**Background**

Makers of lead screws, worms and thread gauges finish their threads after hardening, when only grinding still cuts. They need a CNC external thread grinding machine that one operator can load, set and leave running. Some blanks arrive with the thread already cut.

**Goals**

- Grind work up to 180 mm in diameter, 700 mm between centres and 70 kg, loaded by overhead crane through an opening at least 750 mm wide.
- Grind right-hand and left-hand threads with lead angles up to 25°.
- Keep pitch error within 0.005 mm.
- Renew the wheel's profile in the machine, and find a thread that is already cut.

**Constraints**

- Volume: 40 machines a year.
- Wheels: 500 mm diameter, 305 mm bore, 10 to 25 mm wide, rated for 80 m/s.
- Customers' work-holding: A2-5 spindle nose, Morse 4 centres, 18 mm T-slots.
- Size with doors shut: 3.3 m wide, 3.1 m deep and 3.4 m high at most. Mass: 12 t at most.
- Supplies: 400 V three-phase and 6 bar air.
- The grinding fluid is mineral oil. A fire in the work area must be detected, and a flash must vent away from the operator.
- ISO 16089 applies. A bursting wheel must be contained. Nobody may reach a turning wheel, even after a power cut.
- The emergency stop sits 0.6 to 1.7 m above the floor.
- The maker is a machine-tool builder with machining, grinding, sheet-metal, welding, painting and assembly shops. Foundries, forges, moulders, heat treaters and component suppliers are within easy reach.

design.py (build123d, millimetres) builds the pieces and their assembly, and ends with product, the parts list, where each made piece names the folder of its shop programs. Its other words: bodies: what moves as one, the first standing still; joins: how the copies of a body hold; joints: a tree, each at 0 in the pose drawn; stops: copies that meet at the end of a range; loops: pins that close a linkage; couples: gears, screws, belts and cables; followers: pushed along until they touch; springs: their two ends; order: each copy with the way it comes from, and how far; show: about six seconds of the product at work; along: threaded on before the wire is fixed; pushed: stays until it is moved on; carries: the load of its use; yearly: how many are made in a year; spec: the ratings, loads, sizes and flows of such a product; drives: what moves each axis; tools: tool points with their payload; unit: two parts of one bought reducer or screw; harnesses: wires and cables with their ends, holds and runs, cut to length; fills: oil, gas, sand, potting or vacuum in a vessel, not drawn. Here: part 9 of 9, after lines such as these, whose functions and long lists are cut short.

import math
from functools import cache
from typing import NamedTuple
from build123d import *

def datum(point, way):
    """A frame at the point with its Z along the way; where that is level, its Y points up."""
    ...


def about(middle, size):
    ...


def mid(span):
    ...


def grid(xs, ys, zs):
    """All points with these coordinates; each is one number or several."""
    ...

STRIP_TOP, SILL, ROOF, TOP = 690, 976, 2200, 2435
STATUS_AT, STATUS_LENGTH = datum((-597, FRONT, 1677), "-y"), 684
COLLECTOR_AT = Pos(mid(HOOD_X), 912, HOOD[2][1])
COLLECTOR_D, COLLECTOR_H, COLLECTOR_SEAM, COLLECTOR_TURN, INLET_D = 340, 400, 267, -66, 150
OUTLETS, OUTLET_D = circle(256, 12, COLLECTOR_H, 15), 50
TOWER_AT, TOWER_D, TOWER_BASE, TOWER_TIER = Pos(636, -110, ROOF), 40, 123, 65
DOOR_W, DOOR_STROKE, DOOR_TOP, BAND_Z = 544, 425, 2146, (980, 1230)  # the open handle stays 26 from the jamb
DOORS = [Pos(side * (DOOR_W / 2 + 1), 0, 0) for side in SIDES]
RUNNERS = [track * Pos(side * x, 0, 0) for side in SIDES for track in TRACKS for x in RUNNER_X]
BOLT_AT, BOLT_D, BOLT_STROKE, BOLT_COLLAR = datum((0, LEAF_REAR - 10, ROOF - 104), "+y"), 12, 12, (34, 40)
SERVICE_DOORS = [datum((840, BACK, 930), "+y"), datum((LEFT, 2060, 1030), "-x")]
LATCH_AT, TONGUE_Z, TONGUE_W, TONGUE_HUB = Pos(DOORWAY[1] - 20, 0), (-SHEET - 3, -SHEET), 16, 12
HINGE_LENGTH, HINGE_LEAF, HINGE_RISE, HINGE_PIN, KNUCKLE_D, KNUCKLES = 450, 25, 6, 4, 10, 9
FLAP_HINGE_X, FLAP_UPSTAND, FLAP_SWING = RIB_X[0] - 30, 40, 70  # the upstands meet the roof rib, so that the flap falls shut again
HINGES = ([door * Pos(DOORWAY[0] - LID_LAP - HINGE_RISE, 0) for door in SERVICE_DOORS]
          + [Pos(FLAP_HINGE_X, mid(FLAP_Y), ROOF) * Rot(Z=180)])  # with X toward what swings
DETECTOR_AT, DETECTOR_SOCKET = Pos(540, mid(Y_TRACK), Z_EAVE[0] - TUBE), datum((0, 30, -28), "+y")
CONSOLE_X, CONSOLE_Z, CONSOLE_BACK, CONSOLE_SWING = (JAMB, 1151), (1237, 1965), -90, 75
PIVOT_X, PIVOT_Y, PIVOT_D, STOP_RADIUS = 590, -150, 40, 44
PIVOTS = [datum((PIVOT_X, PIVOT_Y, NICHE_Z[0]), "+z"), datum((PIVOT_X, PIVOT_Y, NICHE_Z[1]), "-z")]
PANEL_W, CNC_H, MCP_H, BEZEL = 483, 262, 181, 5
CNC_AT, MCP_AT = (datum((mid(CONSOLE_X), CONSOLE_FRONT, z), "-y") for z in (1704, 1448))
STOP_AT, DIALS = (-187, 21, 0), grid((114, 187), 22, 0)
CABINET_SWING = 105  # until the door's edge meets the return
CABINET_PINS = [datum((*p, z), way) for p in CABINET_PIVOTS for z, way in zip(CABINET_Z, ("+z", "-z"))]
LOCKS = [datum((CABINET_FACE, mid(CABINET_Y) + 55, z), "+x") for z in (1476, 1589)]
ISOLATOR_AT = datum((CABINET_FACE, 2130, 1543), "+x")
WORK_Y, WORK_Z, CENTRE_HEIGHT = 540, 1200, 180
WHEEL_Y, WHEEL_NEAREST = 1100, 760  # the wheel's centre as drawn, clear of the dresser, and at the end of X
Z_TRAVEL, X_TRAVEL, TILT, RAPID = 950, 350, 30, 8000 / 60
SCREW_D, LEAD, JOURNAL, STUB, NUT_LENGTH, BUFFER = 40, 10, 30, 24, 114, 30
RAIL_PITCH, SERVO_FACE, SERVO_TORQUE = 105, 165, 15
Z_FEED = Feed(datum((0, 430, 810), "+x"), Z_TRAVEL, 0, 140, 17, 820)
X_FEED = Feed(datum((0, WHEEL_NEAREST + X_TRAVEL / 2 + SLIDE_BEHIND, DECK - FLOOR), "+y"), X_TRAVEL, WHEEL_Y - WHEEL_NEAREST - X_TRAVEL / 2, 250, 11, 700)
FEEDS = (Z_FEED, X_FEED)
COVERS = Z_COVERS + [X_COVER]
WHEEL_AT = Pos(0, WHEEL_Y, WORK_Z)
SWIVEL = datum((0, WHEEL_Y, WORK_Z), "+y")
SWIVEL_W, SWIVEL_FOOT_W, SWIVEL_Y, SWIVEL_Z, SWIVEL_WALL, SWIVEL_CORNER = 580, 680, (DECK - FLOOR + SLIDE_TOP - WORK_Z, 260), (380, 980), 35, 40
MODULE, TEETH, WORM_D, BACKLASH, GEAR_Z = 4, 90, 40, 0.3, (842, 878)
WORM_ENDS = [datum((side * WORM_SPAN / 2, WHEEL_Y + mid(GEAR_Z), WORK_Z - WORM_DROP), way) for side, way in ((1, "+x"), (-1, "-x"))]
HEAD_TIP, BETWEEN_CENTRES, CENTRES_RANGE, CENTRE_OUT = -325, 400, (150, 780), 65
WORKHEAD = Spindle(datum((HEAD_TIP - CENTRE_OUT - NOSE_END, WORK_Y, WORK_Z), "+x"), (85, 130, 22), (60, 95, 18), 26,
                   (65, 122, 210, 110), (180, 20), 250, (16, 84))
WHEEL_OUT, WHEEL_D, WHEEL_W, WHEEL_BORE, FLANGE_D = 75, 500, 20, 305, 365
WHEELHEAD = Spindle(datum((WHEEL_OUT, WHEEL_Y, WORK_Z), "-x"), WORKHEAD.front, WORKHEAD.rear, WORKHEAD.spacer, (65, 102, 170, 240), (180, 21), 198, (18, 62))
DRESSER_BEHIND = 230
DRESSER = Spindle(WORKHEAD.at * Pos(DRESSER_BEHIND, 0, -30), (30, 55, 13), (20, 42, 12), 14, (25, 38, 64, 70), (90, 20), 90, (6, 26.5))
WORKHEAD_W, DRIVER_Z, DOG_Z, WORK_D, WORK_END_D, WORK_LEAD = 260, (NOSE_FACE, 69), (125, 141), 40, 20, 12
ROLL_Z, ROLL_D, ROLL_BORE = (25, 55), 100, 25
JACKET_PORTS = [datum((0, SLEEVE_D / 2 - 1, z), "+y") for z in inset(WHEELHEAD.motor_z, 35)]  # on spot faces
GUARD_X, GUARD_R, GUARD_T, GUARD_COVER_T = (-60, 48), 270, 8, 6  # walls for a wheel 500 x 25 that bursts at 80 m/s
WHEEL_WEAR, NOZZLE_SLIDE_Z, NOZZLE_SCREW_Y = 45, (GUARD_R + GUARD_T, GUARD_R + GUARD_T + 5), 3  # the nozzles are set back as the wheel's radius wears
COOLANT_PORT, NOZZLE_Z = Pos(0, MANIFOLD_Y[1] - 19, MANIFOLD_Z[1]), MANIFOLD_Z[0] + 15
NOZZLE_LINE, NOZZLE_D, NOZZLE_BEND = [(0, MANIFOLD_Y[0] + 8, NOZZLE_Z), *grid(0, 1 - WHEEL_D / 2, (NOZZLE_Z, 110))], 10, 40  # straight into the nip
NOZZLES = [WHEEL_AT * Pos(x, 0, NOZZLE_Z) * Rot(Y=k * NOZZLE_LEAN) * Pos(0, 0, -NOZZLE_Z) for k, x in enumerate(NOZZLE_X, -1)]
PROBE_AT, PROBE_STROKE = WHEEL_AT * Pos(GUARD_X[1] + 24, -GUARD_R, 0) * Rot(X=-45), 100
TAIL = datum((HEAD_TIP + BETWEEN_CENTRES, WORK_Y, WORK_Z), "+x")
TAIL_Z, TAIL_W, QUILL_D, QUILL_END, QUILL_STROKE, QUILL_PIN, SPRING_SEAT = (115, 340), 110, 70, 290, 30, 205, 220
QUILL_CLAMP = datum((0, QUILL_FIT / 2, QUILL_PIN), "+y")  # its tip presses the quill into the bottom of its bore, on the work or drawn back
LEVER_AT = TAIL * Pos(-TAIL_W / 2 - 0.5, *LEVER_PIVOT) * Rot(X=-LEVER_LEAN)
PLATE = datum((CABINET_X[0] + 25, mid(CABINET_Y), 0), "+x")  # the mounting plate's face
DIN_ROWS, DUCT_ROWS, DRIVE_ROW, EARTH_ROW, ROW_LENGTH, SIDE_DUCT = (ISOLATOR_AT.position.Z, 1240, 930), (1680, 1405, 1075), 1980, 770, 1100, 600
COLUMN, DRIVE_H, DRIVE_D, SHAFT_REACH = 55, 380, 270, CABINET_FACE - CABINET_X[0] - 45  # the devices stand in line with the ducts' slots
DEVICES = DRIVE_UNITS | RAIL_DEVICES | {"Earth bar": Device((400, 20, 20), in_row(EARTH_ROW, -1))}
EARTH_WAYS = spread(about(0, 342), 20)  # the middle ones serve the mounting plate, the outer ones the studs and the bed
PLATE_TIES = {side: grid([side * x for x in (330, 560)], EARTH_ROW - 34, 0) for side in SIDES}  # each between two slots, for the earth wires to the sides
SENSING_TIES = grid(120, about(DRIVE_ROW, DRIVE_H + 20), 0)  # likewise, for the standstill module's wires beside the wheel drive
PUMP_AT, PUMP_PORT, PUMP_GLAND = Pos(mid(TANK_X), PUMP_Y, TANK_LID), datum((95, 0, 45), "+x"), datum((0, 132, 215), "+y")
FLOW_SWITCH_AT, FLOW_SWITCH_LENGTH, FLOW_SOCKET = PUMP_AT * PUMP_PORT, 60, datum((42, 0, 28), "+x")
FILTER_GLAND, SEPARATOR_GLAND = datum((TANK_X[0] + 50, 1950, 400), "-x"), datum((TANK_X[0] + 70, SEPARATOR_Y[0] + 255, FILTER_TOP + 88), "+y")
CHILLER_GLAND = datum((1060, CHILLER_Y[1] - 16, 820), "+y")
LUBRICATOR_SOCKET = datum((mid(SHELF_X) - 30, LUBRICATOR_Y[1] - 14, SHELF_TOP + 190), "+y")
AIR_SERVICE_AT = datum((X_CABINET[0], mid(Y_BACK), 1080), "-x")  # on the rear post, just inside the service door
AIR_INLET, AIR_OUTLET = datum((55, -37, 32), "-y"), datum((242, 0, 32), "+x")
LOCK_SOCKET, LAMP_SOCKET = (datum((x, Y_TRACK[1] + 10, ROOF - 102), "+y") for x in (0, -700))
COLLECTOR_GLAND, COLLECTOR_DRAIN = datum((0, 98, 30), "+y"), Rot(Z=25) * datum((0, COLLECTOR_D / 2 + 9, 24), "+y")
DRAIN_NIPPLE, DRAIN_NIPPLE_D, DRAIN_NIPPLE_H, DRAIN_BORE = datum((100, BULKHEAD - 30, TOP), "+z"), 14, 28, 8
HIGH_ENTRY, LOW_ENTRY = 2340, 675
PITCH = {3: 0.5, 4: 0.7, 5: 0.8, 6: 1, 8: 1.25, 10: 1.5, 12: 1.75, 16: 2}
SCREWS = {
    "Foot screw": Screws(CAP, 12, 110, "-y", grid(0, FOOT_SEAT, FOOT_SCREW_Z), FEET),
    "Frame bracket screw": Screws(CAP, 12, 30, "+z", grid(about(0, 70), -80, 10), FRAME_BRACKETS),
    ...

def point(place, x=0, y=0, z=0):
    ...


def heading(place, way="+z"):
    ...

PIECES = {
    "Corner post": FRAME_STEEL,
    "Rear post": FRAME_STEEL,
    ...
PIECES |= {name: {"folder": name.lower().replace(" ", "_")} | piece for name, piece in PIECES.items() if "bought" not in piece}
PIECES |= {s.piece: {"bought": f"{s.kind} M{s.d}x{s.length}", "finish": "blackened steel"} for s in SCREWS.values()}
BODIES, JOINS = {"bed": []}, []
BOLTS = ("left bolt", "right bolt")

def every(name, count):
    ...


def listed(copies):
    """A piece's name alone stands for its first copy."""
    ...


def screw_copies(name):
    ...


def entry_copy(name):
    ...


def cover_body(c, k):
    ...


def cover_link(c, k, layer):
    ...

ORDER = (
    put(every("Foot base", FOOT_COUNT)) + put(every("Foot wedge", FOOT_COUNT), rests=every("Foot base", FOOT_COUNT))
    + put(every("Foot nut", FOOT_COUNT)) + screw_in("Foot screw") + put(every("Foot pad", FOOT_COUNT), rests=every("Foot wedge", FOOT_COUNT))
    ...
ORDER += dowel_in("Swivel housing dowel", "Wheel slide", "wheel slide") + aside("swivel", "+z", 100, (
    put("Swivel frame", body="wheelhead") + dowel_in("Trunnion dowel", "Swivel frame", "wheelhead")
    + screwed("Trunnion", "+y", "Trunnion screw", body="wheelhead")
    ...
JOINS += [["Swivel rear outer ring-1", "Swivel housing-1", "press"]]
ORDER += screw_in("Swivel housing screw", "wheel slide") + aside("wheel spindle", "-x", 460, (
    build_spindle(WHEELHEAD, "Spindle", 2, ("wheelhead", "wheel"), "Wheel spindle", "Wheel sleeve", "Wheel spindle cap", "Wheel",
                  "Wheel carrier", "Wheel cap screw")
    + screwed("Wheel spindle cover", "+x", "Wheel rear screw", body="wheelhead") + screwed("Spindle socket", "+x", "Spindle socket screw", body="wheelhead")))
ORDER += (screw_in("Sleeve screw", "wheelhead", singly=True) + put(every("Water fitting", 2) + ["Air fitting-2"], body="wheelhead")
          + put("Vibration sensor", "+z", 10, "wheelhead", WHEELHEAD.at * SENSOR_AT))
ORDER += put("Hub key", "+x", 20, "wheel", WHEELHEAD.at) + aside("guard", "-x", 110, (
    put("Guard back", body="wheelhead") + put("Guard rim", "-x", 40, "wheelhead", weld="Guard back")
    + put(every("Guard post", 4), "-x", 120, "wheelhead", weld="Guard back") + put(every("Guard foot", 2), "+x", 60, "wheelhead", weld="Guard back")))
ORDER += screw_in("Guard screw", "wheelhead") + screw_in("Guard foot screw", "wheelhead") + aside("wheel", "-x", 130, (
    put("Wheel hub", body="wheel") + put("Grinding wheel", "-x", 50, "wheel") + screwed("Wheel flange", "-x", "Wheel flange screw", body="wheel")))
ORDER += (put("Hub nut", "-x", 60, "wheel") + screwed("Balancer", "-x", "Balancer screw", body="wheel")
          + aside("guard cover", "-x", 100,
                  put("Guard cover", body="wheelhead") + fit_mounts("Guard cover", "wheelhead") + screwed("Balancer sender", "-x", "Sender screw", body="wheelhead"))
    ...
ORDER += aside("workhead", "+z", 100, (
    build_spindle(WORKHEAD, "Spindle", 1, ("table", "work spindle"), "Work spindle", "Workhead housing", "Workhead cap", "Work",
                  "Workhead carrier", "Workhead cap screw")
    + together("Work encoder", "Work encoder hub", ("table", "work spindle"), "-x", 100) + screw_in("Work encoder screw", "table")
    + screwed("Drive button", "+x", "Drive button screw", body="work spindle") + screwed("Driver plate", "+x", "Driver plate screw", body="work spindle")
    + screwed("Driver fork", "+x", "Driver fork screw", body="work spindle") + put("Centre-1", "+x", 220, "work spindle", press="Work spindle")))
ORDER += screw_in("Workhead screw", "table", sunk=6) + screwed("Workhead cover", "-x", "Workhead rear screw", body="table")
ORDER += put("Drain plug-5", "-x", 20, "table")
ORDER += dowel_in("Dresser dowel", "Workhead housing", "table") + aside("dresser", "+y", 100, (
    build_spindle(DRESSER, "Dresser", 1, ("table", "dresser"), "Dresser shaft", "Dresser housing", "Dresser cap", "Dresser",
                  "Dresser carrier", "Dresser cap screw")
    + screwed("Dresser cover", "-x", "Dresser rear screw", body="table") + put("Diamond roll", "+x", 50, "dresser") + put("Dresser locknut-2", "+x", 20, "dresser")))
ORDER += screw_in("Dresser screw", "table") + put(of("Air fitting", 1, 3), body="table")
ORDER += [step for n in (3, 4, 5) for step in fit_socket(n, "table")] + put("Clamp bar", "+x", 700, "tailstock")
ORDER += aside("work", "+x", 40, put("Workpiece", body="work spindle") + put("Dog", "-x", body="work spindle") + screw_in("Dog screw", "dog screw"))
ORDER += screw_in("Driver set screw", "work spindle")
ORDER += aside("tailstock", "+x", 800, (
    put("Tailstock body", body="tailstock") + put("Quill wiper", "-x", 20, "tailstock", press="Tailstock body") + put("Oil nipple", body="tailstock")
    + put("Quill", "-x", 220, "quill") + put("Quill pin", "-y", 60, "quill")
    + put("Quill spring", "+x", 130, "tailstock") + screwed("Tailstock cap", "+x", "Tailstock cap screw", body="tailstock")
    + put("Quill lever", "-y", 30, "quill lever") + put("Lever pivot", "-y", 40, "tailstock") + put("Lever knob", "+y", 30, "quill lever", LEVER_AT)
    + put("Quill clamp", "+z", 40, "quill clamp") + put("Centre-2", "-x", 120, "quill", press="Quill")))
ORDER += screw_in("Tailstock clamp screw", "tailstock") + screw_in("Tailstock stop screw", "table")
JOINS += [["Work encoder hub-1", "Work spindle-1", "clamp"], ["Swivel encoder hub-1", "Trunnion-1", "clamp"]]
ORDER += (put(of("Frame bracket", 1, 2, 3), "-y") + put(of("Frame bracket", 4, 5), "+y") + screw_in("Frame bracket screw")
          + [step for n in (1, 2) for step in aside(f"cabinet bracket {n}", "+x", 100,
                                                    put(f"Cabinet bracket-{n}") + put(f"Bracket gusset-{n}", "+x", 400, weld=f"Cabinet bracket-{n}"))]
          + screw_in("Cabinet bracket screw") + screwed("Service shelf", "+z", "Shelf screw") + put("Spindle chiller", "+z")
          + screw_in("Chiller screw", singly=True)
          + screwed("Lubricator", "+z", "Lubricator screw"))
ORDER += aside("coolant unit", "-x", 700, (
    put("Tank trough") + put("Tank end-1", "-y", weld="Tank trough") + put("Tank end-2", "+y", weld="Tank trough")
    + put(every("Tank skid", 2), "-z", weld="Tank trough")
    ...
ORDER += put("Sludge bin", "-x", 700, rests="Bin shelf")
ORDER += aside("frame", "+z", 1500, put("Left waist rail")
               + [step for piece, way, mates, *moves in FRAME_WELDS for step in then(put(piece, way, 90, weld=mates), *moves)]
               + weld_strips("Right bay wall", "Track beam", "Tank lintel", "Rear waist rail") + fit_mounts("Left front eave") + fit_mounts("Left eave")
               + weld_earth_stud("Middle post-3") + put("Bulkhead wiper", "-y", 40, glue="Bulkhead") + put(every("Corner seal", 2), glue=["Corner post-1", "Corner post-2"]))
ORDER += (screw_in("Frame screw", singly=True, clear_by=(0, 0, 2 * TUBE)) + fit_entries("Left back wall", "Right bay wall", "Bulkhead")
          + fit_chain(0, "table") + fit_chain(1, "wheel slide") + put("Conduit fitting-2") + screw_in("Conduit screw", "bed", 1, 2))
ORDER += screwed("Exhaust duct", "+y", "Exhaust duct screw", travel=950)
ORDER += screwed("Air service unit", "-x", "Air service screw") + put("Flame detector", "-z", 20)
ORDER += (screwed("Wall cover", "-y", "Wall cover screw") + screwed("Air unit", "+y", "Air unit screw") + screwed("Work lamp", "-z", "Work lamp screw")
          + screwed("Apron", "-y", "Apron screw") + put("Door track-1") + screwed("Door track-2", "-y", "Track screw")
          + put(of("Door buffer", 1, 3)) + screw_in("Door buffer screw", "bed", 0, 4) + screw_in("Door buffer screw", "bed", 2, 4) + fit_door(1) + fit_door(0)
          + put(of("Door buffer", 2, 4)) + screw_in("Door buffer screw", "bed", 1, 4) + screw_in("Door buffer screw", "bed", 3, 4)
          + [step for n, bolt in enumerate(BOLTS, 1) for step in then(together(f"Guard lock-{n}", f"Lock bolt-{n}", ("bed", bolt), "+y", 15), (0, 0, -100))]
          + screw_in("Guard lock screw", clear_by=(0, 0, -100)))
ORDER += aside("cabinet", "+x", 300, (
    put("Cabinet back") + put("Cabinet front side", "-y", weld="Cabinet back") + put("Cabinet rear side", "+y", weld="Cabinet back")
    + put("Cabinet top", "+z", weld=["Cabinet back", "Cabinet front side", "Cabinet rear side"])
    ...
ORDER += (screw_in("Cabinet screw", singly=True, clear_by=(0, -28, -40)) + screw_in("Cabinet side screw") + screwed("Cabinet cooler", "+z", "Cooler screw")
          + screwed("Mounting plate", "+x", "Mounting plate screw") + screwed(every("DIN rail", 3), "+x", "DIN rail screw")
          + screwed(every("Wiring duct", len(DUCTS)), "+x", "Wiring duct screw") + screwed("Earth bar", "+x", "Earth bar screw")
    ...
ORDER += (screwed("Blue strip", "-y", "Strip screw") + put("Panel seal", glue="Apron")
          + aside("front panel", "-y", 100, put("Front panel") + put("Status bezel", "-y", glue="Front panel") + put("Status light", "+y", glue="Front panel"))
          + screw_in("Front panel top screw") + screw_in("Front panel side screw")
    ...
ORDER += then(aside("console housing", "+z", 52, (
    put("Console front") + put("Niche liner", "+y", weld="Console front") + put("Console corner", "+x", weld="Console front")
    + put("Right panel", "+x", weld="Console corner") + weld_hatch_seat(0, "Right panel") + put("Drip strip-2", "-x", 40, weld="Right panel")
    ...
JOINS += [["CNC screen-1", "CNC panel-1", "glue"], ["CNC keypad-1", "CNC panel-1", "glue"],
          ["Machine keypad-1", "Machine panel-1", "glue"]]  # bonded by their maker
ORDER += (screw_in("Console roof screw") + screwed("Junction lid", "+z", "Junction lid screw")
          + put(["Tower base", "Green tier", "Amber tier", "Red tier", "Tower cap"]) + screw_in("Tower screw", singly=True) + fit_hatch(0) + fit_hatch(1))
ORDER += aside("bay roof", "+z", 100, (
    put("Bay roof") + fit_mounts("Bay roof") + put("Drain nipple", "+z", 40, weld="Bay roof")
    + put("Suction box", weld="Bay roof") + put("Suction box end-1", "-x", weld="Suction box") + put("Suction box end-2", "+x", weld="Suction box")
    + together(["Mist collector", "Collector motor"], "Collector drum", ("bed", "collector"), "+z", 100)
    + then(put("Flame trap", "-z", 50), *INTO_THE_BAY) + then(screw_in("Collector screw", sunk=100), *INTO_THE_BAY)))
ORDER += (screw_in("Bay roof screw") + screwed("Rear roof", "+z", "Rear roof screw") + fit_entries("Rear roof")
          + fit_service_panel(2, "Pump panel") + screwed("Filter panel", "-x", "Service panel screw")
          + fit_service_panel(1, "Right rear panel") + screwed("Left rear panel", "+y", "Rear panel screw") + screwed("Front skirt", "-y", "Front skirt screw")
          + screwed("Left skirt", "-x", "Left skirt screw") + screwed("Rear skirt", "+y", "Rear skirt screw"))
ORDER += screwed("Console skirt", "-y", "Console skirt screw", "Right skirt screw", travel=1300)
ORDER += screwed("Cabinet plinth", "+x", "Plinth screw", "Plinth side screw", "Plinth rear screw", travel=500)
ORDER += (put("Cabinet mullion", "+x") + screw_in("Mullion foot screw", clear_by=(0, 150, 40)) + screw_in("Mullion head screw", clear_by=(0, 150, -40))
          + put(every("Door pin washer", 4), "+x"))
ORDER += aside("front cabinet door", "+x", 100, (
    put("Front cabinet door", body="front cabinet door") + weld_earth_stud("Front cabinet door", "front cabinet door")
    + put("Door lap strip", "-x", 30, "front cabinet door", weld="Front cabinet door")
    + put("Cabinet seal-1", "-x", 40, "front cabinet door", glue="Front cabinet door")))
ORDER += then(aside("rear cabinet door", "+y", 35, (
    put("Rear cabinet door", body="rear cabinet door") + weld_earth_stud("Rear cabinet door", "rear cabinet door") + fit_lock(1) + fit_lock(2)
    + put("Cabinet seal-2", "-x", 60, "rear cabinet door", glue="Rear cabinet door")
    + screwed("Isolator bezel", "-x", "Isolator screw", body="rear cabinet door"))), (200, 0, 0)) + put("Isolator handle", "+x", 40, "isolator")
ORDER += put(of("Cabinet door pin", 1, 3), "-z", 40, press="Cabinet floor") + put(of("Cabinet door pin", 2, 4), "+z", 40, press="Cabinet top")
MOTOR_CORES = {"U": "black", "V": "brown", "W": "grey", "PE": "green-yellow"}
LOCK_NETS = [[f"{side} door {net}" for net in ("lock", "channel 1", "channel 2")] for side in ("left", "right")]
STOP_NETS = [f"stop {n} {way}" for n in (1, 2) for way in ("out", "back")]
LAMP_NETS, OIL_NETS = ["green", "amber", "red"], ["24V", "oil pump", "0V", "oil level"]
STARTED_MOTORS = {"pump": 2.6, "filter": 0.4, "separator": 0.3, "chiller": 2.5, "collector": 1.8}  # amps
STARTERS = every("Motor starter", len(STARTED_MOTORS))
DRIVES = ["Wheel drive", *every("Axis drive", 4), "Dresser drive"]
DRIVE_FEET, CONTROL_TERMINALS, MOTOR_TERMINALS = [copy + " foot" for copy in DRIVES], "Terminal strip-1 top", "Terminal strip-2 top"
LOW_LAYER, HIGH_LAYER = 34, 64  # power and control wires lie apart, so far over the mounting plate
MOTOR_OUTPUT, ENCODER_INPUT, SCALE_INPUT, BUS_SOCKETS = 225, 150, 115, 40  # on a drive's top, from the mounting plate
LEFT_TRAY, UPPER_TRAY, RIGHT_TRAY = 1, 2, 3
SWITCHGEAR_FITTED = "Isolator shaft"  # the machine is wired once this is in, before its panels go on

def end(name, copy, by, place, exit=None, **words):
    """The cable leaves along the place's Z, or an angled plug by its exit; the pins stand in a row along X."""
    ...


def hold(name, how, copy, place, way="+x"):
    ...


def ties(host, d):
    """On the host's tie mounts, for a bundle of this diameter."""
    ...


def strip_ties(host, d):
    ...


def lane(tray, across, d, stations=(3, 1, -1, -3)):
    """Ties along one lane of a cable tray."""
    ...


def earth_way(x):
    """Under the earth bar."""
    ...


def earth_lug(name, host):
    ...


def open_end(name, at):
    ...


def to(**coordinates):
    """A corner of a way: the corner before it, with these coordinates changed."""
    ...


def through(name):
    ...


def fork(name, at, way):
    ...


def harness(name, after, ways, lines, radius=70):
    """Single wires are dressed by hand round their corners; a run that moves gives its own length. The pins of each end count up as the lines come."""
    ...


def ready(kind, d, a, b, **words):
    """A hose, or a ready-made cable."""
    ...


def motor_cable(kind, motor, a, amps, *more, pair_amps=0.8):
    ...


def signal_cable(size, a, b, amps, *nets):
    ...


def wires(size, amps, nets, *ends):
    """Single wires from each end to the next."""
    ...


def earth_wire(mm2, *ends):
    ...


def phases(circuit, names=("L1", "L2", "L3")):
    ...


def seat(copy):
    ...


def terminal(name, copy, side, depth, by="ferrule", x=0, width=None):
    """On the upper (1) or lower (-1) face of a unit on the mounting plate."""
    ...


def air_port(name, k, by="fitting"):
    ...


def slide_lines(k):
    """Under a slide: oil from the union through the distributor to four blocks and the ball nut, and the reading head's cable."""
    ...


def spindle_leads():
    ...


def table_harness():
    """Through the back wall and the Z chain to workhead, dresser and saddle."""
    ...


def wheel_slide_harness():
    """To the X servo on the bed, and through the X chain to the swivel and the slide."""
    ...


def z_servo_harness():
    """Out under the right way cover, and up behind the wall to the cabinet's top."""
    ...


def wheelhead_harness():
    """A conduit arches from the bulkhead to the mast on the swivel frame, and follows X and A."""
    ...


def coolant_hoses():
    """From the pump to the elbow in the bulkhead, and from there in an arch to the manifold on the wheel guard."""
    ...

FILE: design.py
def fluid_units_harness():
    """Along the waist rails, from the coolant unit past chiller and lubricator to the motors' terminals."""
    left, rear, shelf = strip_ties("Tank lintel", 11)[:3], strip_ties("Rear waist rail", 17), fork("shelf", (1120, 2330, LOW_ENTRY), "-y")
    separator = end("separator", "Magnetic separator", "lead", SEPARATOR_GLAND, width=8)
    rail_x, _, rail_z = left[0].point
    ways = [
        [separator, to(y=1480), (rail_x, 1590, rail_z), *left, "y", *rear, "x", to(y=2390, z=LOW_ENTRY), shelf],
        [shelf, "y", through("fluid units"), "x", "y", terminal("terminals", "Terminal strip-2", -1, LOW_LAYER, x=40)],
        [end("filter", "Paper filter", "lead", FILTER_GLAND, width=8), "x", "z", left[2]],
        [end("pump", "Coolant pump", "lead", PUMP_AT * PUMP_GLAND, width=8), to(y=2440), rear[1]],
        [end("flow switch", "Flow switch", "M12 4", FLOW_SWITCH_AT * FLOW_SOCKET), to(y=2420), to(z=540), rear[1]],
        [shelf, (1060, 2200, 820), end("chiller", "Spindle chiller", "lead", CHILLER_GLAND, width=8)],
        [shelf, "xz", end("lubricator", "Lubricator", "M12 4", LUBRICATOR_SOCKET)],
    ]
    lines = [motor_cable("4x1.5 PUR cable", name, "terminals", amps) for name, amps in STARTED_MOTORS.items() if name != "collector"]
    lines.append(signal_cable(0.5, "terminals", "lubricator", 1.3, *OIL_NETS))
    lines.append(signal_cable(0.34, "terminals", "flow switch", 0.1, "24V", "0V", "coolant flows"))
    return harness("Fluid units", SWITCHGEAR_FITTED, ways, lines)


def air_unit_harness():
    """The air from the service unit and the valves' cable share the right tray; the earth wires of bed and frame leave the cabinet with them."""
    air, riser, entry = fork("air", (440, 1740, 1950), "-x"), lane(RIGHT_TRAY, -1, 14, (1, -1, -3)), through("air unit")
    screw = SCREWS["Cabinet bracket screw"].placed()[2]
    bed = end("bed", screw_copies("Cabinet bracket screw")[2], "ring M12", screw * Rot(Y=90), row=heading(screw))
    ways = [
        [air_port("valves", 6, "M12 4"), "y", air, "x", "z", "y", *riser, "z", entry],
        [entry, "x", terminal("terminals", "Terminal strip-1", -1, LOW_LAYER, x=-105)],
        [air, (400, 1700, 1830), "x", air_port("air in", 7)],
        [riser[-1], to(z=705), to(x=800, y=1620), ties("Bed", 14)[2], to(y=2090), "z", "x",
         end("service unit", "Air service unit", "fitting", AIR_SERVICE_AT * AIR_OUTLET)],
        [entry, to(x=1260), to(x=1250, y=1520), "xy", earth_way(mid(EARTH_WAYS[2:4]))],
        [entry, to(x=1000), to(x=832, y=1340), "z", bed],
        [entry, to(x=1100), to(y=1320, z=760), to(x=1148, y=1170), earth_lug("frame", "Middle post-3")],
    ]
    lines = [
        signal_cable(0.5, "terminals", "valves", 0.2, "air on", "release A", "0V", "probe valve"),
        ready("PU hose", 8, "service unit", "air in"),
        *earth_wire(16, "earth bar", "bed"),
        *earth_wire(16, "earth bar", "frame"),
    ]
    return harness("Air unit", SWITCHGEAR_FITTED, ways, lines)


def shop_air_hose():
    way = [end("service unit", "Air service unit", "fitting", AIR_SERVICE_AT * AIR_INLET), to(z=900), to(x=1030, y=2436, z=720),
           open_end("shop air", (1030, 2436, 300))]
    return harness("Shop air", SWITCHGEAR_FITTED, [way], [ready("PU hose", 8, "shop air", "service unit")])


def collector_harnesses():
    """The motor's cable, and the hose that lets the caught oil run down the bulkhead."""
    motor = end("collector", "Collector motor", "lead", COLLECTOR_AT * Pos(0, 0, COLLECTOR_H) * COLLECTOR_GLAND, width=8)
    roof, cabinet = through("roof"), through("collector")
    cable = [
        [motor, {"length": 775}, to(y=1130, z=2980), to(y=1315, z=2500), *ties("Bay roof", 8), to(y=1470), to(y=1520, z=2510), "y", roof],
        [roof, "z", *lane(UPPER_TRAY, 2, 8, (-2, -3)), "x", "y", *lane(RIGHT_TRAY, 2, 8), "z", cabinet],
        [cabinet, "x", to(y=1550, z=637), ties("Cabinet floor", 8)[2], "y", terminal("terminals", "Terminal strip-2", -1, LOW_LAYER, x=-90)],
    ]
    hose = [end("drum", "Mist collector", "fitting", COLLECTOR_AT * COLLECTOR_DRAIN), "xy",
            end("roof", "Drain nipple", "fitting", DRAIN_NIPPLE * Pos(0, 0, DRAIN_NIPPLE_H))]
    return [harness("Collector", entry_copy("roof"), cable, [motor_cable("4x1.5 PUR cable", "collector", "terminals", STARTED_MOTORS["collector"])]),
            harness("Collector drain", entry_copy("roof"), [hose], [ready("PU hose", 15, "drum", "roof")], 140)]


def front_harness():
    """Status light, work lamp, guard locks and flame detector: along the eaves and the track beam, and down the cabinet's front side."""
    beam, front, left = strip_ties("Track beam", 9), ties("Left front eave", 5), ties("Left eave", 5)
    wall, side, floor = through("front wall"), strip_ties("Cabinet front side", 14)[4:], ties("Cabinet floor", 14)[1]
    status = end("status light", "Status light", "M8 4", STATUS_AT * datum((0, STATUS_LENGTH / 2 + 10, -8), "+y"))
    locks = [end(name, f"Guard lock-{n}", "M12 5", DOORS[n - 1] * LOCK_SOCKET) for n, name in enumerate(("left lock", "right lock"), 1)]
    ways = [
        [status, "z", *front, to(x=-1150), to(x=-1200, z=2145), to(x=-1245, y=60), *left],
        [left[-1], to(y=550), to(y=630, z=2105), to(y=700), to(x=-1120, z=2160), *beam, to(x=1100), (1220, 780, 2100), wall],
        [wall, to(y=980), to(x=1255, z=2310), through("front side"), to(y=1150), (1320, 1090, 2050), *side, to(z=720), to(y=1340), to(y=1420, z=640), floor],
        [floor, "y", terminal("terminals", "Terminal strip-1", -1, LOW_LAYER, x=110)],
        [end("work lamp", "Work lamp", "M12 4", LAMP_SOCKET), to(y=770), (-520, 712, 2160), beam[2]],
        [locks[0], to(y=770), (-190, 712, 2160), beam[3]],
        [locks[1], to(y=770), (350, 712, 2160), beam[5]],
        [end("flame detector", "Flame detector", "M12 4", DETECTOR_AT * DETECTOR_SOCKET), to(y=770), (620, 712, 2160), beam[6]],
    ]
    lines = [
        signal_cable(0.25, "terminals", "status light", 0.3, *LAMP_NETS, "0V"),
        signal_cable(0.5, "terminals", "work lamp", 0.8, "lamp", "0V"),
        signal_cable(0.34, "terminals", "flame detector", 0.1, "24V", "0V", "no fire", "extinguish"),
        *[signal_cable(0.34, "terminals", lock.name, 0.4, "24V", "0V", *nets) for lock, nets in zip(locks, LOCK_NETS)],
    ]
    return harness("Doors and lamps", SWITCHGEAR_FITTED, ways, lines, 20)


def console_harness():
    """It twists in the upper pivot, and runs through the roof duct and the junction box into the cabinet."""
    panels, (niche, junction) = fork("panels", (620, -122, 1500), "+x"), ties("Console roof", 17)
    side, floor, (box,) = strip_ties("Cabinet front side", 16)[:4], ties("Cabinet floor", 15)[0], ties("Console box", 16)
    cnc = [end(name, "CNC panel", by, CNC_AT * datum((x, (19 - CNC_H) / 2, -58), "-y"))
           for name, by, x in (("CNC supply", "pluggable 5.08 3", -140), ("drive bus", "RJ45", -95), ("panel bus", "RJ45", -60))]
    mcp = [end(name, "Machine panel", by, MCP_AT * datum((x, -50, -40), "-z"))
           for name, by, x in (("panel supply", "pluggable 5.08 2", -210), ("signal bus", "RJ45", -182), ("panel link", "RJ45", -156))]
    stop = end("stop button", "Stop collar", "screw", MCP_AT * Pos(STOP_AT) * datum((0, 0, -55), "-z"), width=18)
    signal_module = terminal("signal module", "Signal module", -1, LOW_LAYER, "RJ45")
    line_module = terminal("line module", "Line module", 1, 100, "RJ45")
    ways = [
        [panels, "x", box],
        [box, {"length": 700}, (560, PIVOT_Y, 1800), *grid(PIVOT_X, PIVOT_Y, (1920, 2030)), (650, PIVOT_Y, 2160), niche],
        [niche, to(x=850), (950, -110, 2130), "x", to(z=2250), to(y=100), to(y=300, z=2216), {"in": "Cable duct-1"}, junction],
        [junction, to(y=820), to(x=1230, z=2350), through("console side"), to(y=1140), (1280, 1090, 2050), *side, "z", floor],
        [floor, "y", terminal("terminals", "Terminal strip-1", -1, LOW_LAYER, x=-20)],
        [floor, to(y=1290), to(x=1228, y=1400, z=650), "xy", earth_way(EARTH_WAYS[1])],
        [box, earth_lug("box", "Console box")],
        *[[panels, "xy", plug] for plug in cnc],
        *[[panels, to(y=-110, z=1440), "xz", plug] for plug in mcp],
        [panels, to(x=700, y=-104), "z", "x", stop],
        [niche, to(x=720), (680, -120, 2140), "xy", end("tower", "Tower base", "lead", TOWER_AT * Rot(X=180), width=6)],
        [floor, to(y=1280), (1330, 1450, 800), "y", to(z=1120), to(x=1290), "x", signal_module],
        [side[0], to(z=1800), to(y=1150), to(x=1240, z=2385), to(x=1206, y=1400), ties("Cabinet back", 6)[1], to(y=1900), "xy", line_module],
    ]
    lines = [
        signal_cable(1.5, "terminals", "CNC supply", 2.5, "24V", "0V"),
        signal_cable(0.75, "terminals", "panel supply", 0.3, "24V", "0V"),
        signal_cable(0.5, "terminals", "stop button", 0.1, *STOP_NETS),
        signal_cable(0.25, "terminals", "tower", 0.1, *LAMP_NETS, "0V"),
        ready("Cat6", 5.5, "drive bus", "line module"),
        ready("Cat6", 5.5, "panel bus", "panel link"),
        ready("Cat6", 5.5, "signal bus", "signal module"),
        *earth_wire(4, "earth bar", "box"),
    ]
    return harness("Console", "Lock nut-3", ways, lines, 22)


def duct_harness(name, side, depth, lines, more=(), branch=()):
    """Wires between the units on the mounting plate.

    An end is a copy and "top" or "foot"; it leads into the nearest duct, and one upright duct joins the rows.
    """
    rows, ways = {row: {side * SIDE_DUCT: []} for row in DUCT_ROWS}, []
    for at in dict.fromkeys(line[key] for line in lines for key in ("from", "to") if line[key].endswith(("top", "foot"))):
        copy, face = at.rsplit(" ", 1)
        (place, size), up = seat(copy), 1 if face == "top" else -1
        x, y, _ = (PLATE.inverse() * place).position
        row = min((row for row in DUCT_ROWS if (row - y) * up > 0), key=lambda row: abs(row - y))
        beside = 2 * COLUMN * (side < 0 and copy == "Terminal strip-2")  # the motors' terminals
        rows[row].setdefault(round(x) + beside, []).append(terminal(at, copy, up, min(depth, 0.55 * size[2]), x=beside))
    spine = [fork(f"row {k + 1}", point(PLATE, side * SIDE_DUCT, row, depth), "+z") for k, row in enumerate(DUCT_ROWS)]
    for k, (row, columns) in enumerate(rows.items()):
        way = [spine[1]] + ([] if k == 1 else [spine[k] if more and k == 0 else spine[k].point])
        xs = sorted(columns, reverse=side > 0)
        for before, x in zip(xs, xs[1:]):
            breakout, ends = fork(f"row {k + 1} column {x // COLUMN}", point(PLATE, x, row, depth), "+y"), columns[x]
            last = [ends.pop()] if x == xs[-1] else []
            if abs(x - before) > 4 * COLUMN:
                way.append({"dressed": True, "in": f"Wiring duct-{k + 1}"})
            way += [breakout if ends else breakout.point, *last]
            ways += [[breakout, other] for other in ends]
        ways.append(way)
    return harness(name, SWITCHGEAR_FITTED, ways + [[spine[0], *more]] * bool(more) + [branch] * bool(branch), lines, 12)


def power_wiring():
    """Isolator, main breaker, both contactors and filter feed the line module; three breakers feed starters, 24 V supply and cooler."""
    main_circuit = [
        ("mains", "Power block-1 top", "Isolator foot"),
        ("switched", "Isolator top", "Power block-2 top"),
        ("switched", "Power block-2 foot", "Main breaker foot"),
        ("line", "Main breaker top", "Line contactor-1 top"),
        ("contactor", "Line contactor-1 foot", "Line contactor-2 foot"),
        ("filter", "Line contactor-2 top", "Line filter foot"),
        ("filtered", "Line filter foot", "Line module foot"),
    ]
    lines = [line for circuit, a, b in main_circuit for line in wires("35 mm2 black", 55, phases(circuit), a, b)]
    for breaker, amps in zip(every("Breaker", 3), (8, 1, 1)):
        lines += wires("6 mm2 black", amps, phases("switched"), "Power block-2 foot", breaker + " foot")
    lines += wires("16 mm2 black", 40, ["DC+", "DC-"], "Line module foot", *DRIVE_FEET)
    lines += wires("2.5 mm2 black", 8, phases("starters"), "Breaker-1 top", *[starter + " top" for starter in STARTERS])
    for starter, (motor, amps) in zip(STARTERS, STARTED_MOTORS.items()):
        lines += wires("1.5 mm2 black", amps, phases(motor, "UVW"), starter + " foot", MOTOR_TERMINALS)
    lines += wires("1.5 mm2 black", 1, phases("supply"), "Breaker-2 top", "Power supply top")
    lines += wires("1.5 mm2 black", 1, phases("cooler")[:2], "Breaker-3 top", "cooler")
    lines += earth_wire(35, "Power block-1 top", "Earth bar top")
    earthed = {16: ["Line filter foot", "Line module foot"], 10: DRIVE_FEET, 2.5: [MOTOR_TERMINALS, "Power supply top", "cooler"]}
    for size, units in earthed.items():
        lines += [line for unit in units for line in earth_wire(size, "Earth bar top", unit)]
    cooler = end("cooler", "Cabinet cooler", "screw", datum((1330, 2000, TOP), "-z"), width=24)
    riser = [{"dressed": True, "in": "Wiring duct-5"}, to(z=2300), to(x=1206, y=2320), ties("Cabinet back", 6)[2], to(y=2200), "xy", cooler]
    # The standstill module reads the voltage that the wheel motor gives as long as it turns; its wires come down beside the wheel drive
    lines += wires("2.5 mm2 black", 0.01, phases("wheel motor", "UVW"), "motor terminals", "Safety relay top")
    (column, _), = DEVICES["Wheel drive"].seats
    output = terminal("motor terminals", "Wheel drive", 1, MOTOR_OUTPUT - 35, width=30)
    low, high = (hold(f"plate tie {n}", "tie", "Mounting plate-1", PLATE * Pos(x, y, 4), "+y") for n, (x, y, _) in enumerate(SENSING_TIES, 1))
    sensing = [fork(f"row 1 column {column}", point(PLATE, column * COLUMN, DUCT_ROWS[0], LOW_LAYER), "+y"),
               "y", to(z=low.point[2] - 40), "x", low, high, to(z=high.point[2] + 35), "x", "y", output]
    return duct_harness("Power wiring", 1, LOW_LAYER, lines, riser, sensing)


def control_wiring():
    """24 V from the fused terminals. The safety relay watches stop button, guard locks and flame detector.

    It has the drives brake, and then drops contactors and torque. The locks' solenoids lie behind its standstill contacts.
    """
    relay_in, relay_out, module, blue = "Safety relay foot", "Safety relay top", "Signal module top", "0.75 mm2 blue"
    solenoids, channels = [nets[0] for nets in LOCK_NETS], [net for nets in LOCK_NETS for net in nets[1:]]
    lines = [
        *wires("4 mm2 blue", 15, ["24V", "0V"], "Power supply foot", CONTROL_TERMINALS),
        *wires("1.5 mm2 blue", 4, ["24V", "0V"], CONTROL_TERMINALS, *DRIVE_FEET[::-1], "Line module foot"),
        *wires(blue, 1, ["24V", "0V", *STOP_NETS, *channels, "no fire", *solenoids], CONTROL_TERMINALS, relay_in),
        *wires(blue, 5, ["24V", "0V"], CONTROL_TERMINALS, module),
        *wires(blue, 1, [*LAMP_NETS, "lamp", "air on", "release A", "probe valve", "no fire"], CONTROL_TERMINALS, module),
        *wires(blue, 1.3, [*OIL_NETS, "coolant flows"], module, MOTOR_TERMINALS),
        *wires(blue, 1, ["24V", "0V", "balance", "wheel is balanced"], module, "Balancing module foot"),
        *wires(blue, 0.1, ["guards are safe", "reset", "wheel stands", "unlock"], relay_out, module),
        *wires(blue, 0.2, ["torque off 1", "torque off 2"], relay_out, *DRIVE_FEET[::-1]),
    ]
    for n in (1, 2):
        lines += wires(blue, 0.5, [f"contactor {n}", "0V", f"mirror {n} out", f"mirror {n} back"], relay_out, f"Line contactor-{n} foot")
    for starter, motor in zip(STARTERS, STARTED_MOTORS):
        lines += wires(blue, 0.2, [motor + " on", "0V"], module, starter + " foot")
    return duct_harness("Control wiring", -1, HIGH_LAYER, lines)


def mains_cable():
    entry = through("mains")
    way = [open_end("shop", (*entry.point[:2], 400)), entry, terminal("terminals", "Power block-1", -1, LOW_LAYER)]
    cores = [[net, colour, 65 * (net != "PE")] for net, colour in zip(phases("mains") + ["PE"], MOTOR_CORES.values())]
    return harness("Mains", SWITCHGEAR_FITTED, [way], [{"kind": "4x35 cable", "from": "shop", "to": "terminals", "cores": cores}])


def drive_bus(n, a, b):
    way = [terminal("out", a, 1, BUS_SOCKETS, "RJ45", x=-12), to(z=2230), "y", terminal("in", b, 1, BUS_SOCKETS, "RJ45", x=12)]
    return harness(f"Drive bus {n}", SWITCHGEAR_FITTED, [way], [ready("Cat6", 5.5, "out", "in")], 25)


def cabinet_earth(side, wall, door):
    """Along the plate's lower edge to the cabinet's side, and on to the door in a loop beside the hinge."""
    fixed, moving = earth_lug("cabinet", wall), earth_lug("door", door)
    plate = [hold(f"plate tie {n}", "tie", "Mounting plate-1", PLATE * Pos(x, y, 3.5)) for n, (x, y, _) in enumerate(PLATE_TIES[side], 1)]
    rise, *corner = [tuple(point(PLATE, side * x, EARTH_ROW - down, depth)) for x, down, depth in ((290, 34, 3.5), (610, 34, 3.5), (650, 10, 45))]
    loop = tuple((Vector(fixed.point) + Vector(moving.point)) / 2 - (0, 0, 130))
    way = [earth_way(side * EARTH_WAYS[-1]), to(z=705), rise, *plate, *corner, "xy", fixed, {"length": 360}, loop, moving]
    return harness(door + " earth", "Cabinet door pin-4", [way], earth_wire(10, "earth bar", "cabinet") + earth_wire(4, "cabinet", "door"), 20)


HARNESSES = [
    *slide_lines(0), *slide_lines(1), *spindle_leads(),
    z_servo_harness(), table_harness(), wheel_slide_harness(), wheelhead_harness(),
    *coolant_hoses(), fluid_units_harness(), air_unit_harness(), shop_air_hose(), *collector_harnesses(),
    front_harness(), console_harness(), power_wiring(), control_wiring(), mains_cable(),
    *[drive_bus(n, a, b) for n, (a, b) in enumerate(zip(["Line module"] + DRIVES, DRIVES), 1)],
    cabinet_earth(-1, "Cabinet front side", "Front cabinet door"), cabinet_earth(1, "Cabinet rear side", "Rear cabinet door"),
]


# ---------------------------------------------------------------- Product: joints and drives
def joint(name, kind, on, moves, at, way="+z", span=None, **more):
    return {"name": name, "type": kind, "on": on, "moves": moves, "at": point(at), "axis": heading(at, way), **({"range": list(span)} if span else {}), **more}


def stops(name, span, *pairs):
    return [{"joint": name, "at": end, "between": listed(pair)} for end, pair in zip(span, pairs)]


def drive(name, motor, rated, peak, speed, brake=False):
    return {"joint": name, "by": listed(motor), "rated": round(rated, 1), "peak": round(peak, 1), "speed": round(speed), "brake": brake}


Z_RANGE, X_RANGE = (about(-feed.position, feed.travel) for feed in FEEDS)
TAIL_RANGE = [c - BETWEEN_CENTRES for c in CENTRES_RANGE]
THRUST = SERVO_TORQUE * 2 * math.pi * 0.9 * 1000 / LEAD  # N
TILT_TORQUE = SERVO_TORQUE * TEETH * 0.65  # N m
GRINDING_FORCE = 500  # N, square to the work; half of it along the work
RPM = 6  # degrees a second
LEAD_ANGLE = round(math.degrees(math.atan(WORK_LEAD / (math.pi * (WORK_D - 4.5)))), 1)
AT_WORK = WORK_Y + (WORK_D + WHEEL_D) / 2 + 0.5 - WHEEL_Y  # X where the wheel sparks on the work
AT_ROLL = WORK_Y + DRESSER_BEHIND + (ROLL_D + WHEEL_D) / 2 + 0.5 - WHEEL_Y
AT_PROBE = WORK_Y + WORK_D / 2 + 1 + GUARD_R - WHEEL_Y  # X where the stylus reaches the crests
MID_WORK = -HEAD_TIP - BETWEEN_CENTRES / 2  # Z where the wheel faces the middle of the work
PASS = 8 * WORK_LEAD

JOINTS = [
    joint("z axis", "slide", "bed", "table", Z_FEED.slide, span=Z_RANGE),
    joint("z screw", "hinge", "bed", "z screw", Z_FEED.drive_end),
    joint("x axis", "slide", "bed", "wheel slide", X_FEED.slide, span=X_RANGE),
    joint("x screw", "hinge", "bed", "x screw", X_FEED.drive_end),
    joint("a axis", "hinge", "wheel slide", "wheelhead", SWIVEL * Pos(0, 0, SWIVEL_Z[0]), span=(-TILT, TILT)),
    joint("worm", "hinge", "wheel slide", "worm", WORM_ENDS[0]),
    joint("wheel", "hinge", "wheelhead", "wheel", WHEELHEAD.at, "-z"),
    joint("probe", "slide", "wheelhead", "probe", PROBE_AT * Pos(0, 0, 220), "-z", (0, PROBE_STROKE)),
    joint("nozzles", "slide", "wheelhead", "nozzles", WHEEL_AT * Pos(0, NOZZLE_SCREW_Y, NOZZLE_SLIDE_Z[0]), "+y", (0, WHEEL_WEAR),
          holds_by=["Coolant manifold-1", "Guard rim-1"]),
    joint("c axis", "hinge", "table", "work spindle", WORKHEAD.at),

    joint("dog screw", "screw", "work spindle", "dog screw", SCREWS["Dog screw"].placed()[0], span=(0, 10 * 360), pitch=PITCH[8],
          comes_out=True),  # slackened to change the work
    joint("dresser", "hinge", "table", "dresser", DRESSER.at),
    joint("tailstock", "slide", "table", "tailstock", TAIL * Pos(0, -CENTRE_HEIGHT, mid(TAIL_Z)), span=TAIL_RANGE, holds_by=["Clamp bar-1", "Table-1"]),
    joint("quill", "slide", "tailstock", "quill", TAIL * Pos(0, 0, QUILL_PIN), span=(0, QUILL_STROKE), after={"quill clamp": 60}),
    joint("quill clamp", "screw", "tailstock", "quill clamp", TAIL * QUILL_CLAMP * Pos(0, 0, 10), span=(0, 90), pitch=PITCH[10]),
    joint("quill lever", "hinge", "tailstock", "quill lever", LEVER_AT, "+x"),
    joint("left door", "slide", "bed", "left door", RUNNERS[0], "-x", (0, DOOR_STROKE), after={"left bolt": BOLT_STROKE}),
    joint("right door", "slide", "bed", "right door", RUNNERS[4], "+x", (0, DOOR_STROKE), after={"right bolt": BOLT_STROKE}),
    *[joint(bolt, "slide", "bed", bolt, door * BOLT_AT * Pos(0, 0, 22), span=(0, BOLT_STROKE)) for bolt, door in zip(BOLTS, DOORS)],
    joint("console", "hinge", "bed", "console", PIVOTS[0], "-z", (0, CONSOLE_SWING), holds_by=["Wave washer-1", "Console bush-2"]),
    joint("speed dial", "hinge", "console", "speed dial", MCP_AT * Pos(DIALS[0])),
    joint("feed dial", "hinge", "console", "feed dial", MCP_AT * Pos(DIALS[1])),
    joint("stop button", "slide", "console", "stop button", MCP_AT * Pos(STOP_AT), "-z", (0, 4)),
    joint("rear cabinet door", "hinge", "bed", "rear cabinet door", CABINET_PINS[2], "+z", (0, CABINET_SWING), after={"lock 1": 90, "lock 2": 90}),
    joint("front cabinet door", "hinge", "bed", "front cabinet door", CABINET_PINS[0], "-z", (0, CABINET_SWING),
          after={"lock 1": 90, "lock 2": 90, "rear cabinet door": 60}),
    *[joint(f"lock {n}", "hinge", "rear cabinet door", f"lock {n}", place, span=(0, 90)) for n, place in enumerate(LOCKS, 1)],
    *[joint(f"service door {n}", "hinge", "bed", f"service door {n}", hinge * Pos(0, 0, HINGE_RISE), "-y", (0, 180), after={f"latch {n}": 90})
      for n, hinge in enumerate(HINGES[:2], 1)],
    *[joint(f"latch {n}", "hinge", f"service door {n}", f"latch {n}", door * LATCH_AT, span=(0, 90), holds_by=[f"Latch tongue-{n}", f"Door latch-{n}"])
      for n, door in enumerate(SERVICE_DOORS, 1)],
    joint("relief flap", "hinge", "bed", "relief flap", HINGES[2] * Pos(0, 0, HINGE_RISE), "-y", (0, FLAP_SWING), holds_by="load"),
    joint("isolator", "hinge", "rear cabinet door", "isolator", ISOLATOR_AT, span=(0, 90)),
    joint("isolator shaft", "hinge", "bed", "isolator shaft", DEVICES["Isolator"].places[0] * Pos(0, 0, 60)),
    joint("collector", "hinge", "bed", "collector", COLLECTOR_AT * Pos(0, 0, COLLECTOR_H)),
    *[joint(cover_body(c, k), "slide", "bed", cover_body(c, k), cover.box(k)) for c, cover in enumerate(COVERS) for k in cover.boxes[1:-1]],
    *[joint(cover_link(c, k, layer), "hinge", cover_body(c, k), cover_link(c, k, layer), cover.link(k, layer))
      for c, cover in enumerate(COVERS) for k in cover.boxes for layer in (0, 1)],
]

product = {
    "name": "CNC external thread grinding machine",
    "yearly": 40,
    "pieces": PIECES,
    "bodies": BODIES,
    "joins": JOINS,
    "joints": JOINTS,
    "stops": [
        *stops("z axis", Z_RANGE, ["Ball nut-1", "Axis buffer-3"], ["Ball nut-1", "Axis buffer-1"]),
        *stops("x axis", X_RANGE, ["Ball nut-2", "Axis buffer-4"], ["Ball nut-2", "Axis buffer-2"]),
        *stops("tailstock", TAIL_RANGE, *[["Tailstock body", screw] for screw in screw_copies("Tailstock stop screw")]),
        *stops("quill", [QUILL_STROKE], ["Quill pin", "Tailstock body"]),
        *stops("probe", (0, PROBE_STROKE), ["Probe carriage", "Probe cylinder"], ["Probe carriage", "Probe cylinder"]),
        *stops("left door", (0, DOOR_STROKE), ["Door runner-1", "Door buffer-1"], ["Door runner-2", "Door buffer-2"]),
        *stops("right door", (0, DOOR_STROKE), ["Door runner-5", "Door buffer-3"], ["Door runner-6", "Door buffer-4"]),
        *[stop for n, bolt in enumerate(BOLTS, 1) for stop in stops(bolt, (0, BOLT_STROKE), *[[f"Lock bolt-{n}", f"Guard lock-{n}"]] * 2)],
        *stops("nozzles", (0, WHEEL_WEAR), *[["Coolant manifold", screw] for screw in screw_copies("Manifold screw")]),
        *stops("relief flap", (0, FLAP_SWING), ["Relief flap", "Left roof"], ["Relief flap", "Roof rib"]),
    ],
    "couples": [
        {"follows": "z screw", "drive": "z axis", "ratio": -360 / LEAD, "between": ["Z ball screw-1", "Ball nut-1"], "unit": True},
        {"follows": "x screw", "drive": "x axis", "ratio": -360 / LEAD, "between": ["X ball screw-1", "Ball nut-2"], "unit": True},
        {"follows": "worm", "drive": "a axis", "ratio": TEETH, "between": ["Worm-1", "Worm wheel-1"]},
    ],
    "loops": [
        {"between": ["quill lever", "quill"], "type": "slot", "at": point(TAIL, -60, 0, QUILL_PIN), "axis": [0, 1, 0], "along": heading(LEVER_AT, "+y")},
        *[{"between": [cover_link(c, upper, 0), cover_link(c, lower, 1)], "at": point(knee), "axis": [0, 0, 1]} for c, cover in enumerate(COVERS)
          for (upper, lower), knee in cover.knees.items()],
    ],
    "followers": [{"joint": "isolator shaft", "between": ["Isolator shaft-1", "Isolator handle-1"], "pushed": True}],
    "springs": [{"copy": "Quill spring-1", "from": ["quill", point(TAIL, z=SPRING_SEAT)], "to": ["tailstock", point(TAIL, z=TAIL_Z[1])]}],
    "drives": [
        drive("z axis", ["Feed servo-1", "Feed servo shaft-1"], THRUST, 2.5 * THRUST, RAPID),
        drive("x axis", ["Feed servo-2", "Feed servo shaft-2"], THRUST, 2.5 * THRUST, RAPID),
        drive("a axis", ["Swivel servo", "Swivel servo shaft"], TILT_TORQUE, 2.5 * TILT_TORQUE, 30, brake=True),
        drive("c axis", ["Work stator", "Work rotor"], 70, 150, 100 * RPM),
        drive("wheel", ["Wheel stator", "Wheel rotor"], 62, 90, 3000 * RPM),
        drive("dresser", ["Dresser stator", "Dresser rotor"], 1.2, 2.4, 6000 * RPM),
        drive("probe", ["Probe cylinder", "Probe carriage"], 141, 188, 200),
        drive("collector", ["Collector motor", "Collector drum"], 2.5, 6, 2850 * RPM),
        *[drive(bolt, [f"Guard lock-{n}", f"Lock bolt-{n}"], 10, 20, 100) for n, bolt in enumerate(BOLTS, 1)],
    ],
    "tools": [
        {"on": "Table-1", "at": [HEAD_TIP + BETWEEN_CENTRES / 2, WORK_Y, WORK_Z], "payload_kg": 80},
        {"on": "Wheel hub-1", "at": point(WHEEL_AT), "payload_kg": 20},  # a CBN wheel on a steel core
    ],
    "carries": [{"on": ["Table-1"], "newtons": 800}],
    "fills": [{"in": "Swivel housing-1", "of": "mineral oil", "litres": 3}, {"in": "Tank trough-1", "of": "mineral oil", "litres": 200}],
    # Supplies: 400 V three-phase, 65 A, from the shop on 4 x 35 through the isolator and the breakers (63 A, 3 x 10 A); 600 V DC link, 40 A,
    # from the line module behind both line contactors and the filter; 24 V DC, 20 A, from the power supply; 6 bar air through the air unit.
    # Wheel motor: wheel drive, 4 x 6 screened, with a pair for the thermistor that stops it at 130 C; 3 x 2.5 go on to the safety relay's standstill module.
    # Z, X and A servos and work motor: one axis drive each, 4 x 1.5 screened, with a pair for A's brake.
    # Dresser motor: dresser drive, 4 x 0.75 screened. Servo encoders, both scales and both angle encoders: their drives, screened.
    # Pump, filter, separator, chiller and collector: one motor starter each, 4 x 1.5. Cabinet cooler: two phases from the last breaker, 1.5.
    # Stop button, 4 x 0.5, and both guard locks, 5 x 0.34: safety relay, two channels; the drives brake at once, and 8 s later it opens
    # the line contactors and the drives' safe torque off.
    # The locks' solenoids get current only through the safety relay, when it reads the wheel's standstill; with the supply off, the doors stay locked.
    # Probe and its reed switches: the line module's measuring inputs. Air valves, lubricator, tower, status light and work lamp: signal module.
    # Balancer's sender and vibration sensor: balancing module, screened. Both panels: 24 V and Cat6. Each 24 V branch leaves by a fused terminal.
    # Flow switch, 3 x 0.34: signal module; without coolant the control draws the wheel off the work. Flame detector, 4 x 0.34: one contact drops the
    # safety relay and stops pump, collector and air; the other, on terminals, releases the CO2 plant that is piped to the nozzle in the roof.
    # Earth: from the supply to the bar, and from there to drives, motors, bed, frame, console, and both sides and doors of the cabinet.
    "harnesses": HARNESSES,
    "order": ORDER,
    "show": [
        {"move": dict.fromkeys(BOLTS, BOLT_STROKE), "seconds": 0.2},
        {"move": {"left door": DOOR_STROKE, "right door": DOOR_STROKE}, "seconds": 0.8},
        {"move": {"x axis": AT_ROLL, "wheel": 360}, "seconds": 0.3},
        {"move": {"z axis": -point(DRESSER.at, z=mid(ROLL_Z))[0], "wheel": 1080, "dresser": 1440}, "seconds": 0.9},  # dressing
        {"move": {"z axis": MID_WORK + PROBE_AT.position.X}, "seconds": 0.5},
        {"move": {"x axis": AT_PROBE, "probe": PROBE_STROKE}, "seconds": 0.7},  # finding the thread
        {"move": {"probe": 0}, "seconds": 0.2},
        {"move": {"z axis": MID_WORK - PASS / 2, "a axis": LEAD_ANGLE, "wheel": 1800}, "seconds": 0.5},
        {"move": {"x axis": AT_WORK, "wheel": 2160}, "seconds": 0.3},
        {"move": {"z axis": MID_WORK + PASS / 2, "c axis": 360 * PASS / WORK_LEAD, "wheel": 5760, "collector": 3600}, "seconds": 2.2, "steady": True},
        {"move": {"x axis": 0, "wheel": 6120}, "seconds": 0.5},
        {"move": {"a axis": -TILT, "z axis": 0, "console": 25}, "seconds": 0.9},
    ],
    "spec": {
        "size": [2950, 2780, 3060],
        "grams": 10_500_000,
        "volts": 400,
        "watts": 58_000,
        "mates": [["Work spindle-1", "A2-5 nose"], ["Work spindle-1", "MT4 socket"], ["Quill-1", "MT4 socket"], ["Centre-1", "MT4 shank"],
                  ["Table-1", "T-slot 18"], ["Z rail-1", "rail 45"], ["Motor bracket-1", "servo 130 input"], ["Nut bracket-1", "nut housing 40"]],
        "work": [
            {"drive": "z axis", "by": "motor", "out": "z axis", "travel": Z_TRAVEL, "newtons": GRINDING_FORCE / 2, "rated": round(THRUST)},
            {"drive": "x axis", "by": "motor", "out": "x axis", "travel": X_TRAVEL, "newtons": GRINDING_FORCE, "rated": round(THRUST)},
        ],
        "loads": [{"on": "Grinding wheel-1", "newtons": GRINDING_FORCE, "way": [0, 1, 0], "at": [0, WHEEL_Y - WHEEL_D / 2, WORK_Z]}],
        "flows": [
            *[{"of": "oil", "bar": 4, "in": point(WHEEL_AT * COOLANT_PORT), "out": point(nozzle * Pos(0, 0, 2), *NOZZLE_LINE[-1]), "bore": 7}
              for nozzle in NOZZLES],
            {"of": "water", "bar": 3, "in": point(WHEELHEAD.at * JACKET_PORTS[0]), "out": point(WHEELHEAD.at * JACKET_PORTS[1]), "bore": 3},
            {"of": "air", "bar": 0, "in": point(COLLECTOR_AT, z=5), "out": point(COLLECTOR_AT * Pos(OUTLETS[0]), z=-2), "bore": 20},
        ],
    },
}
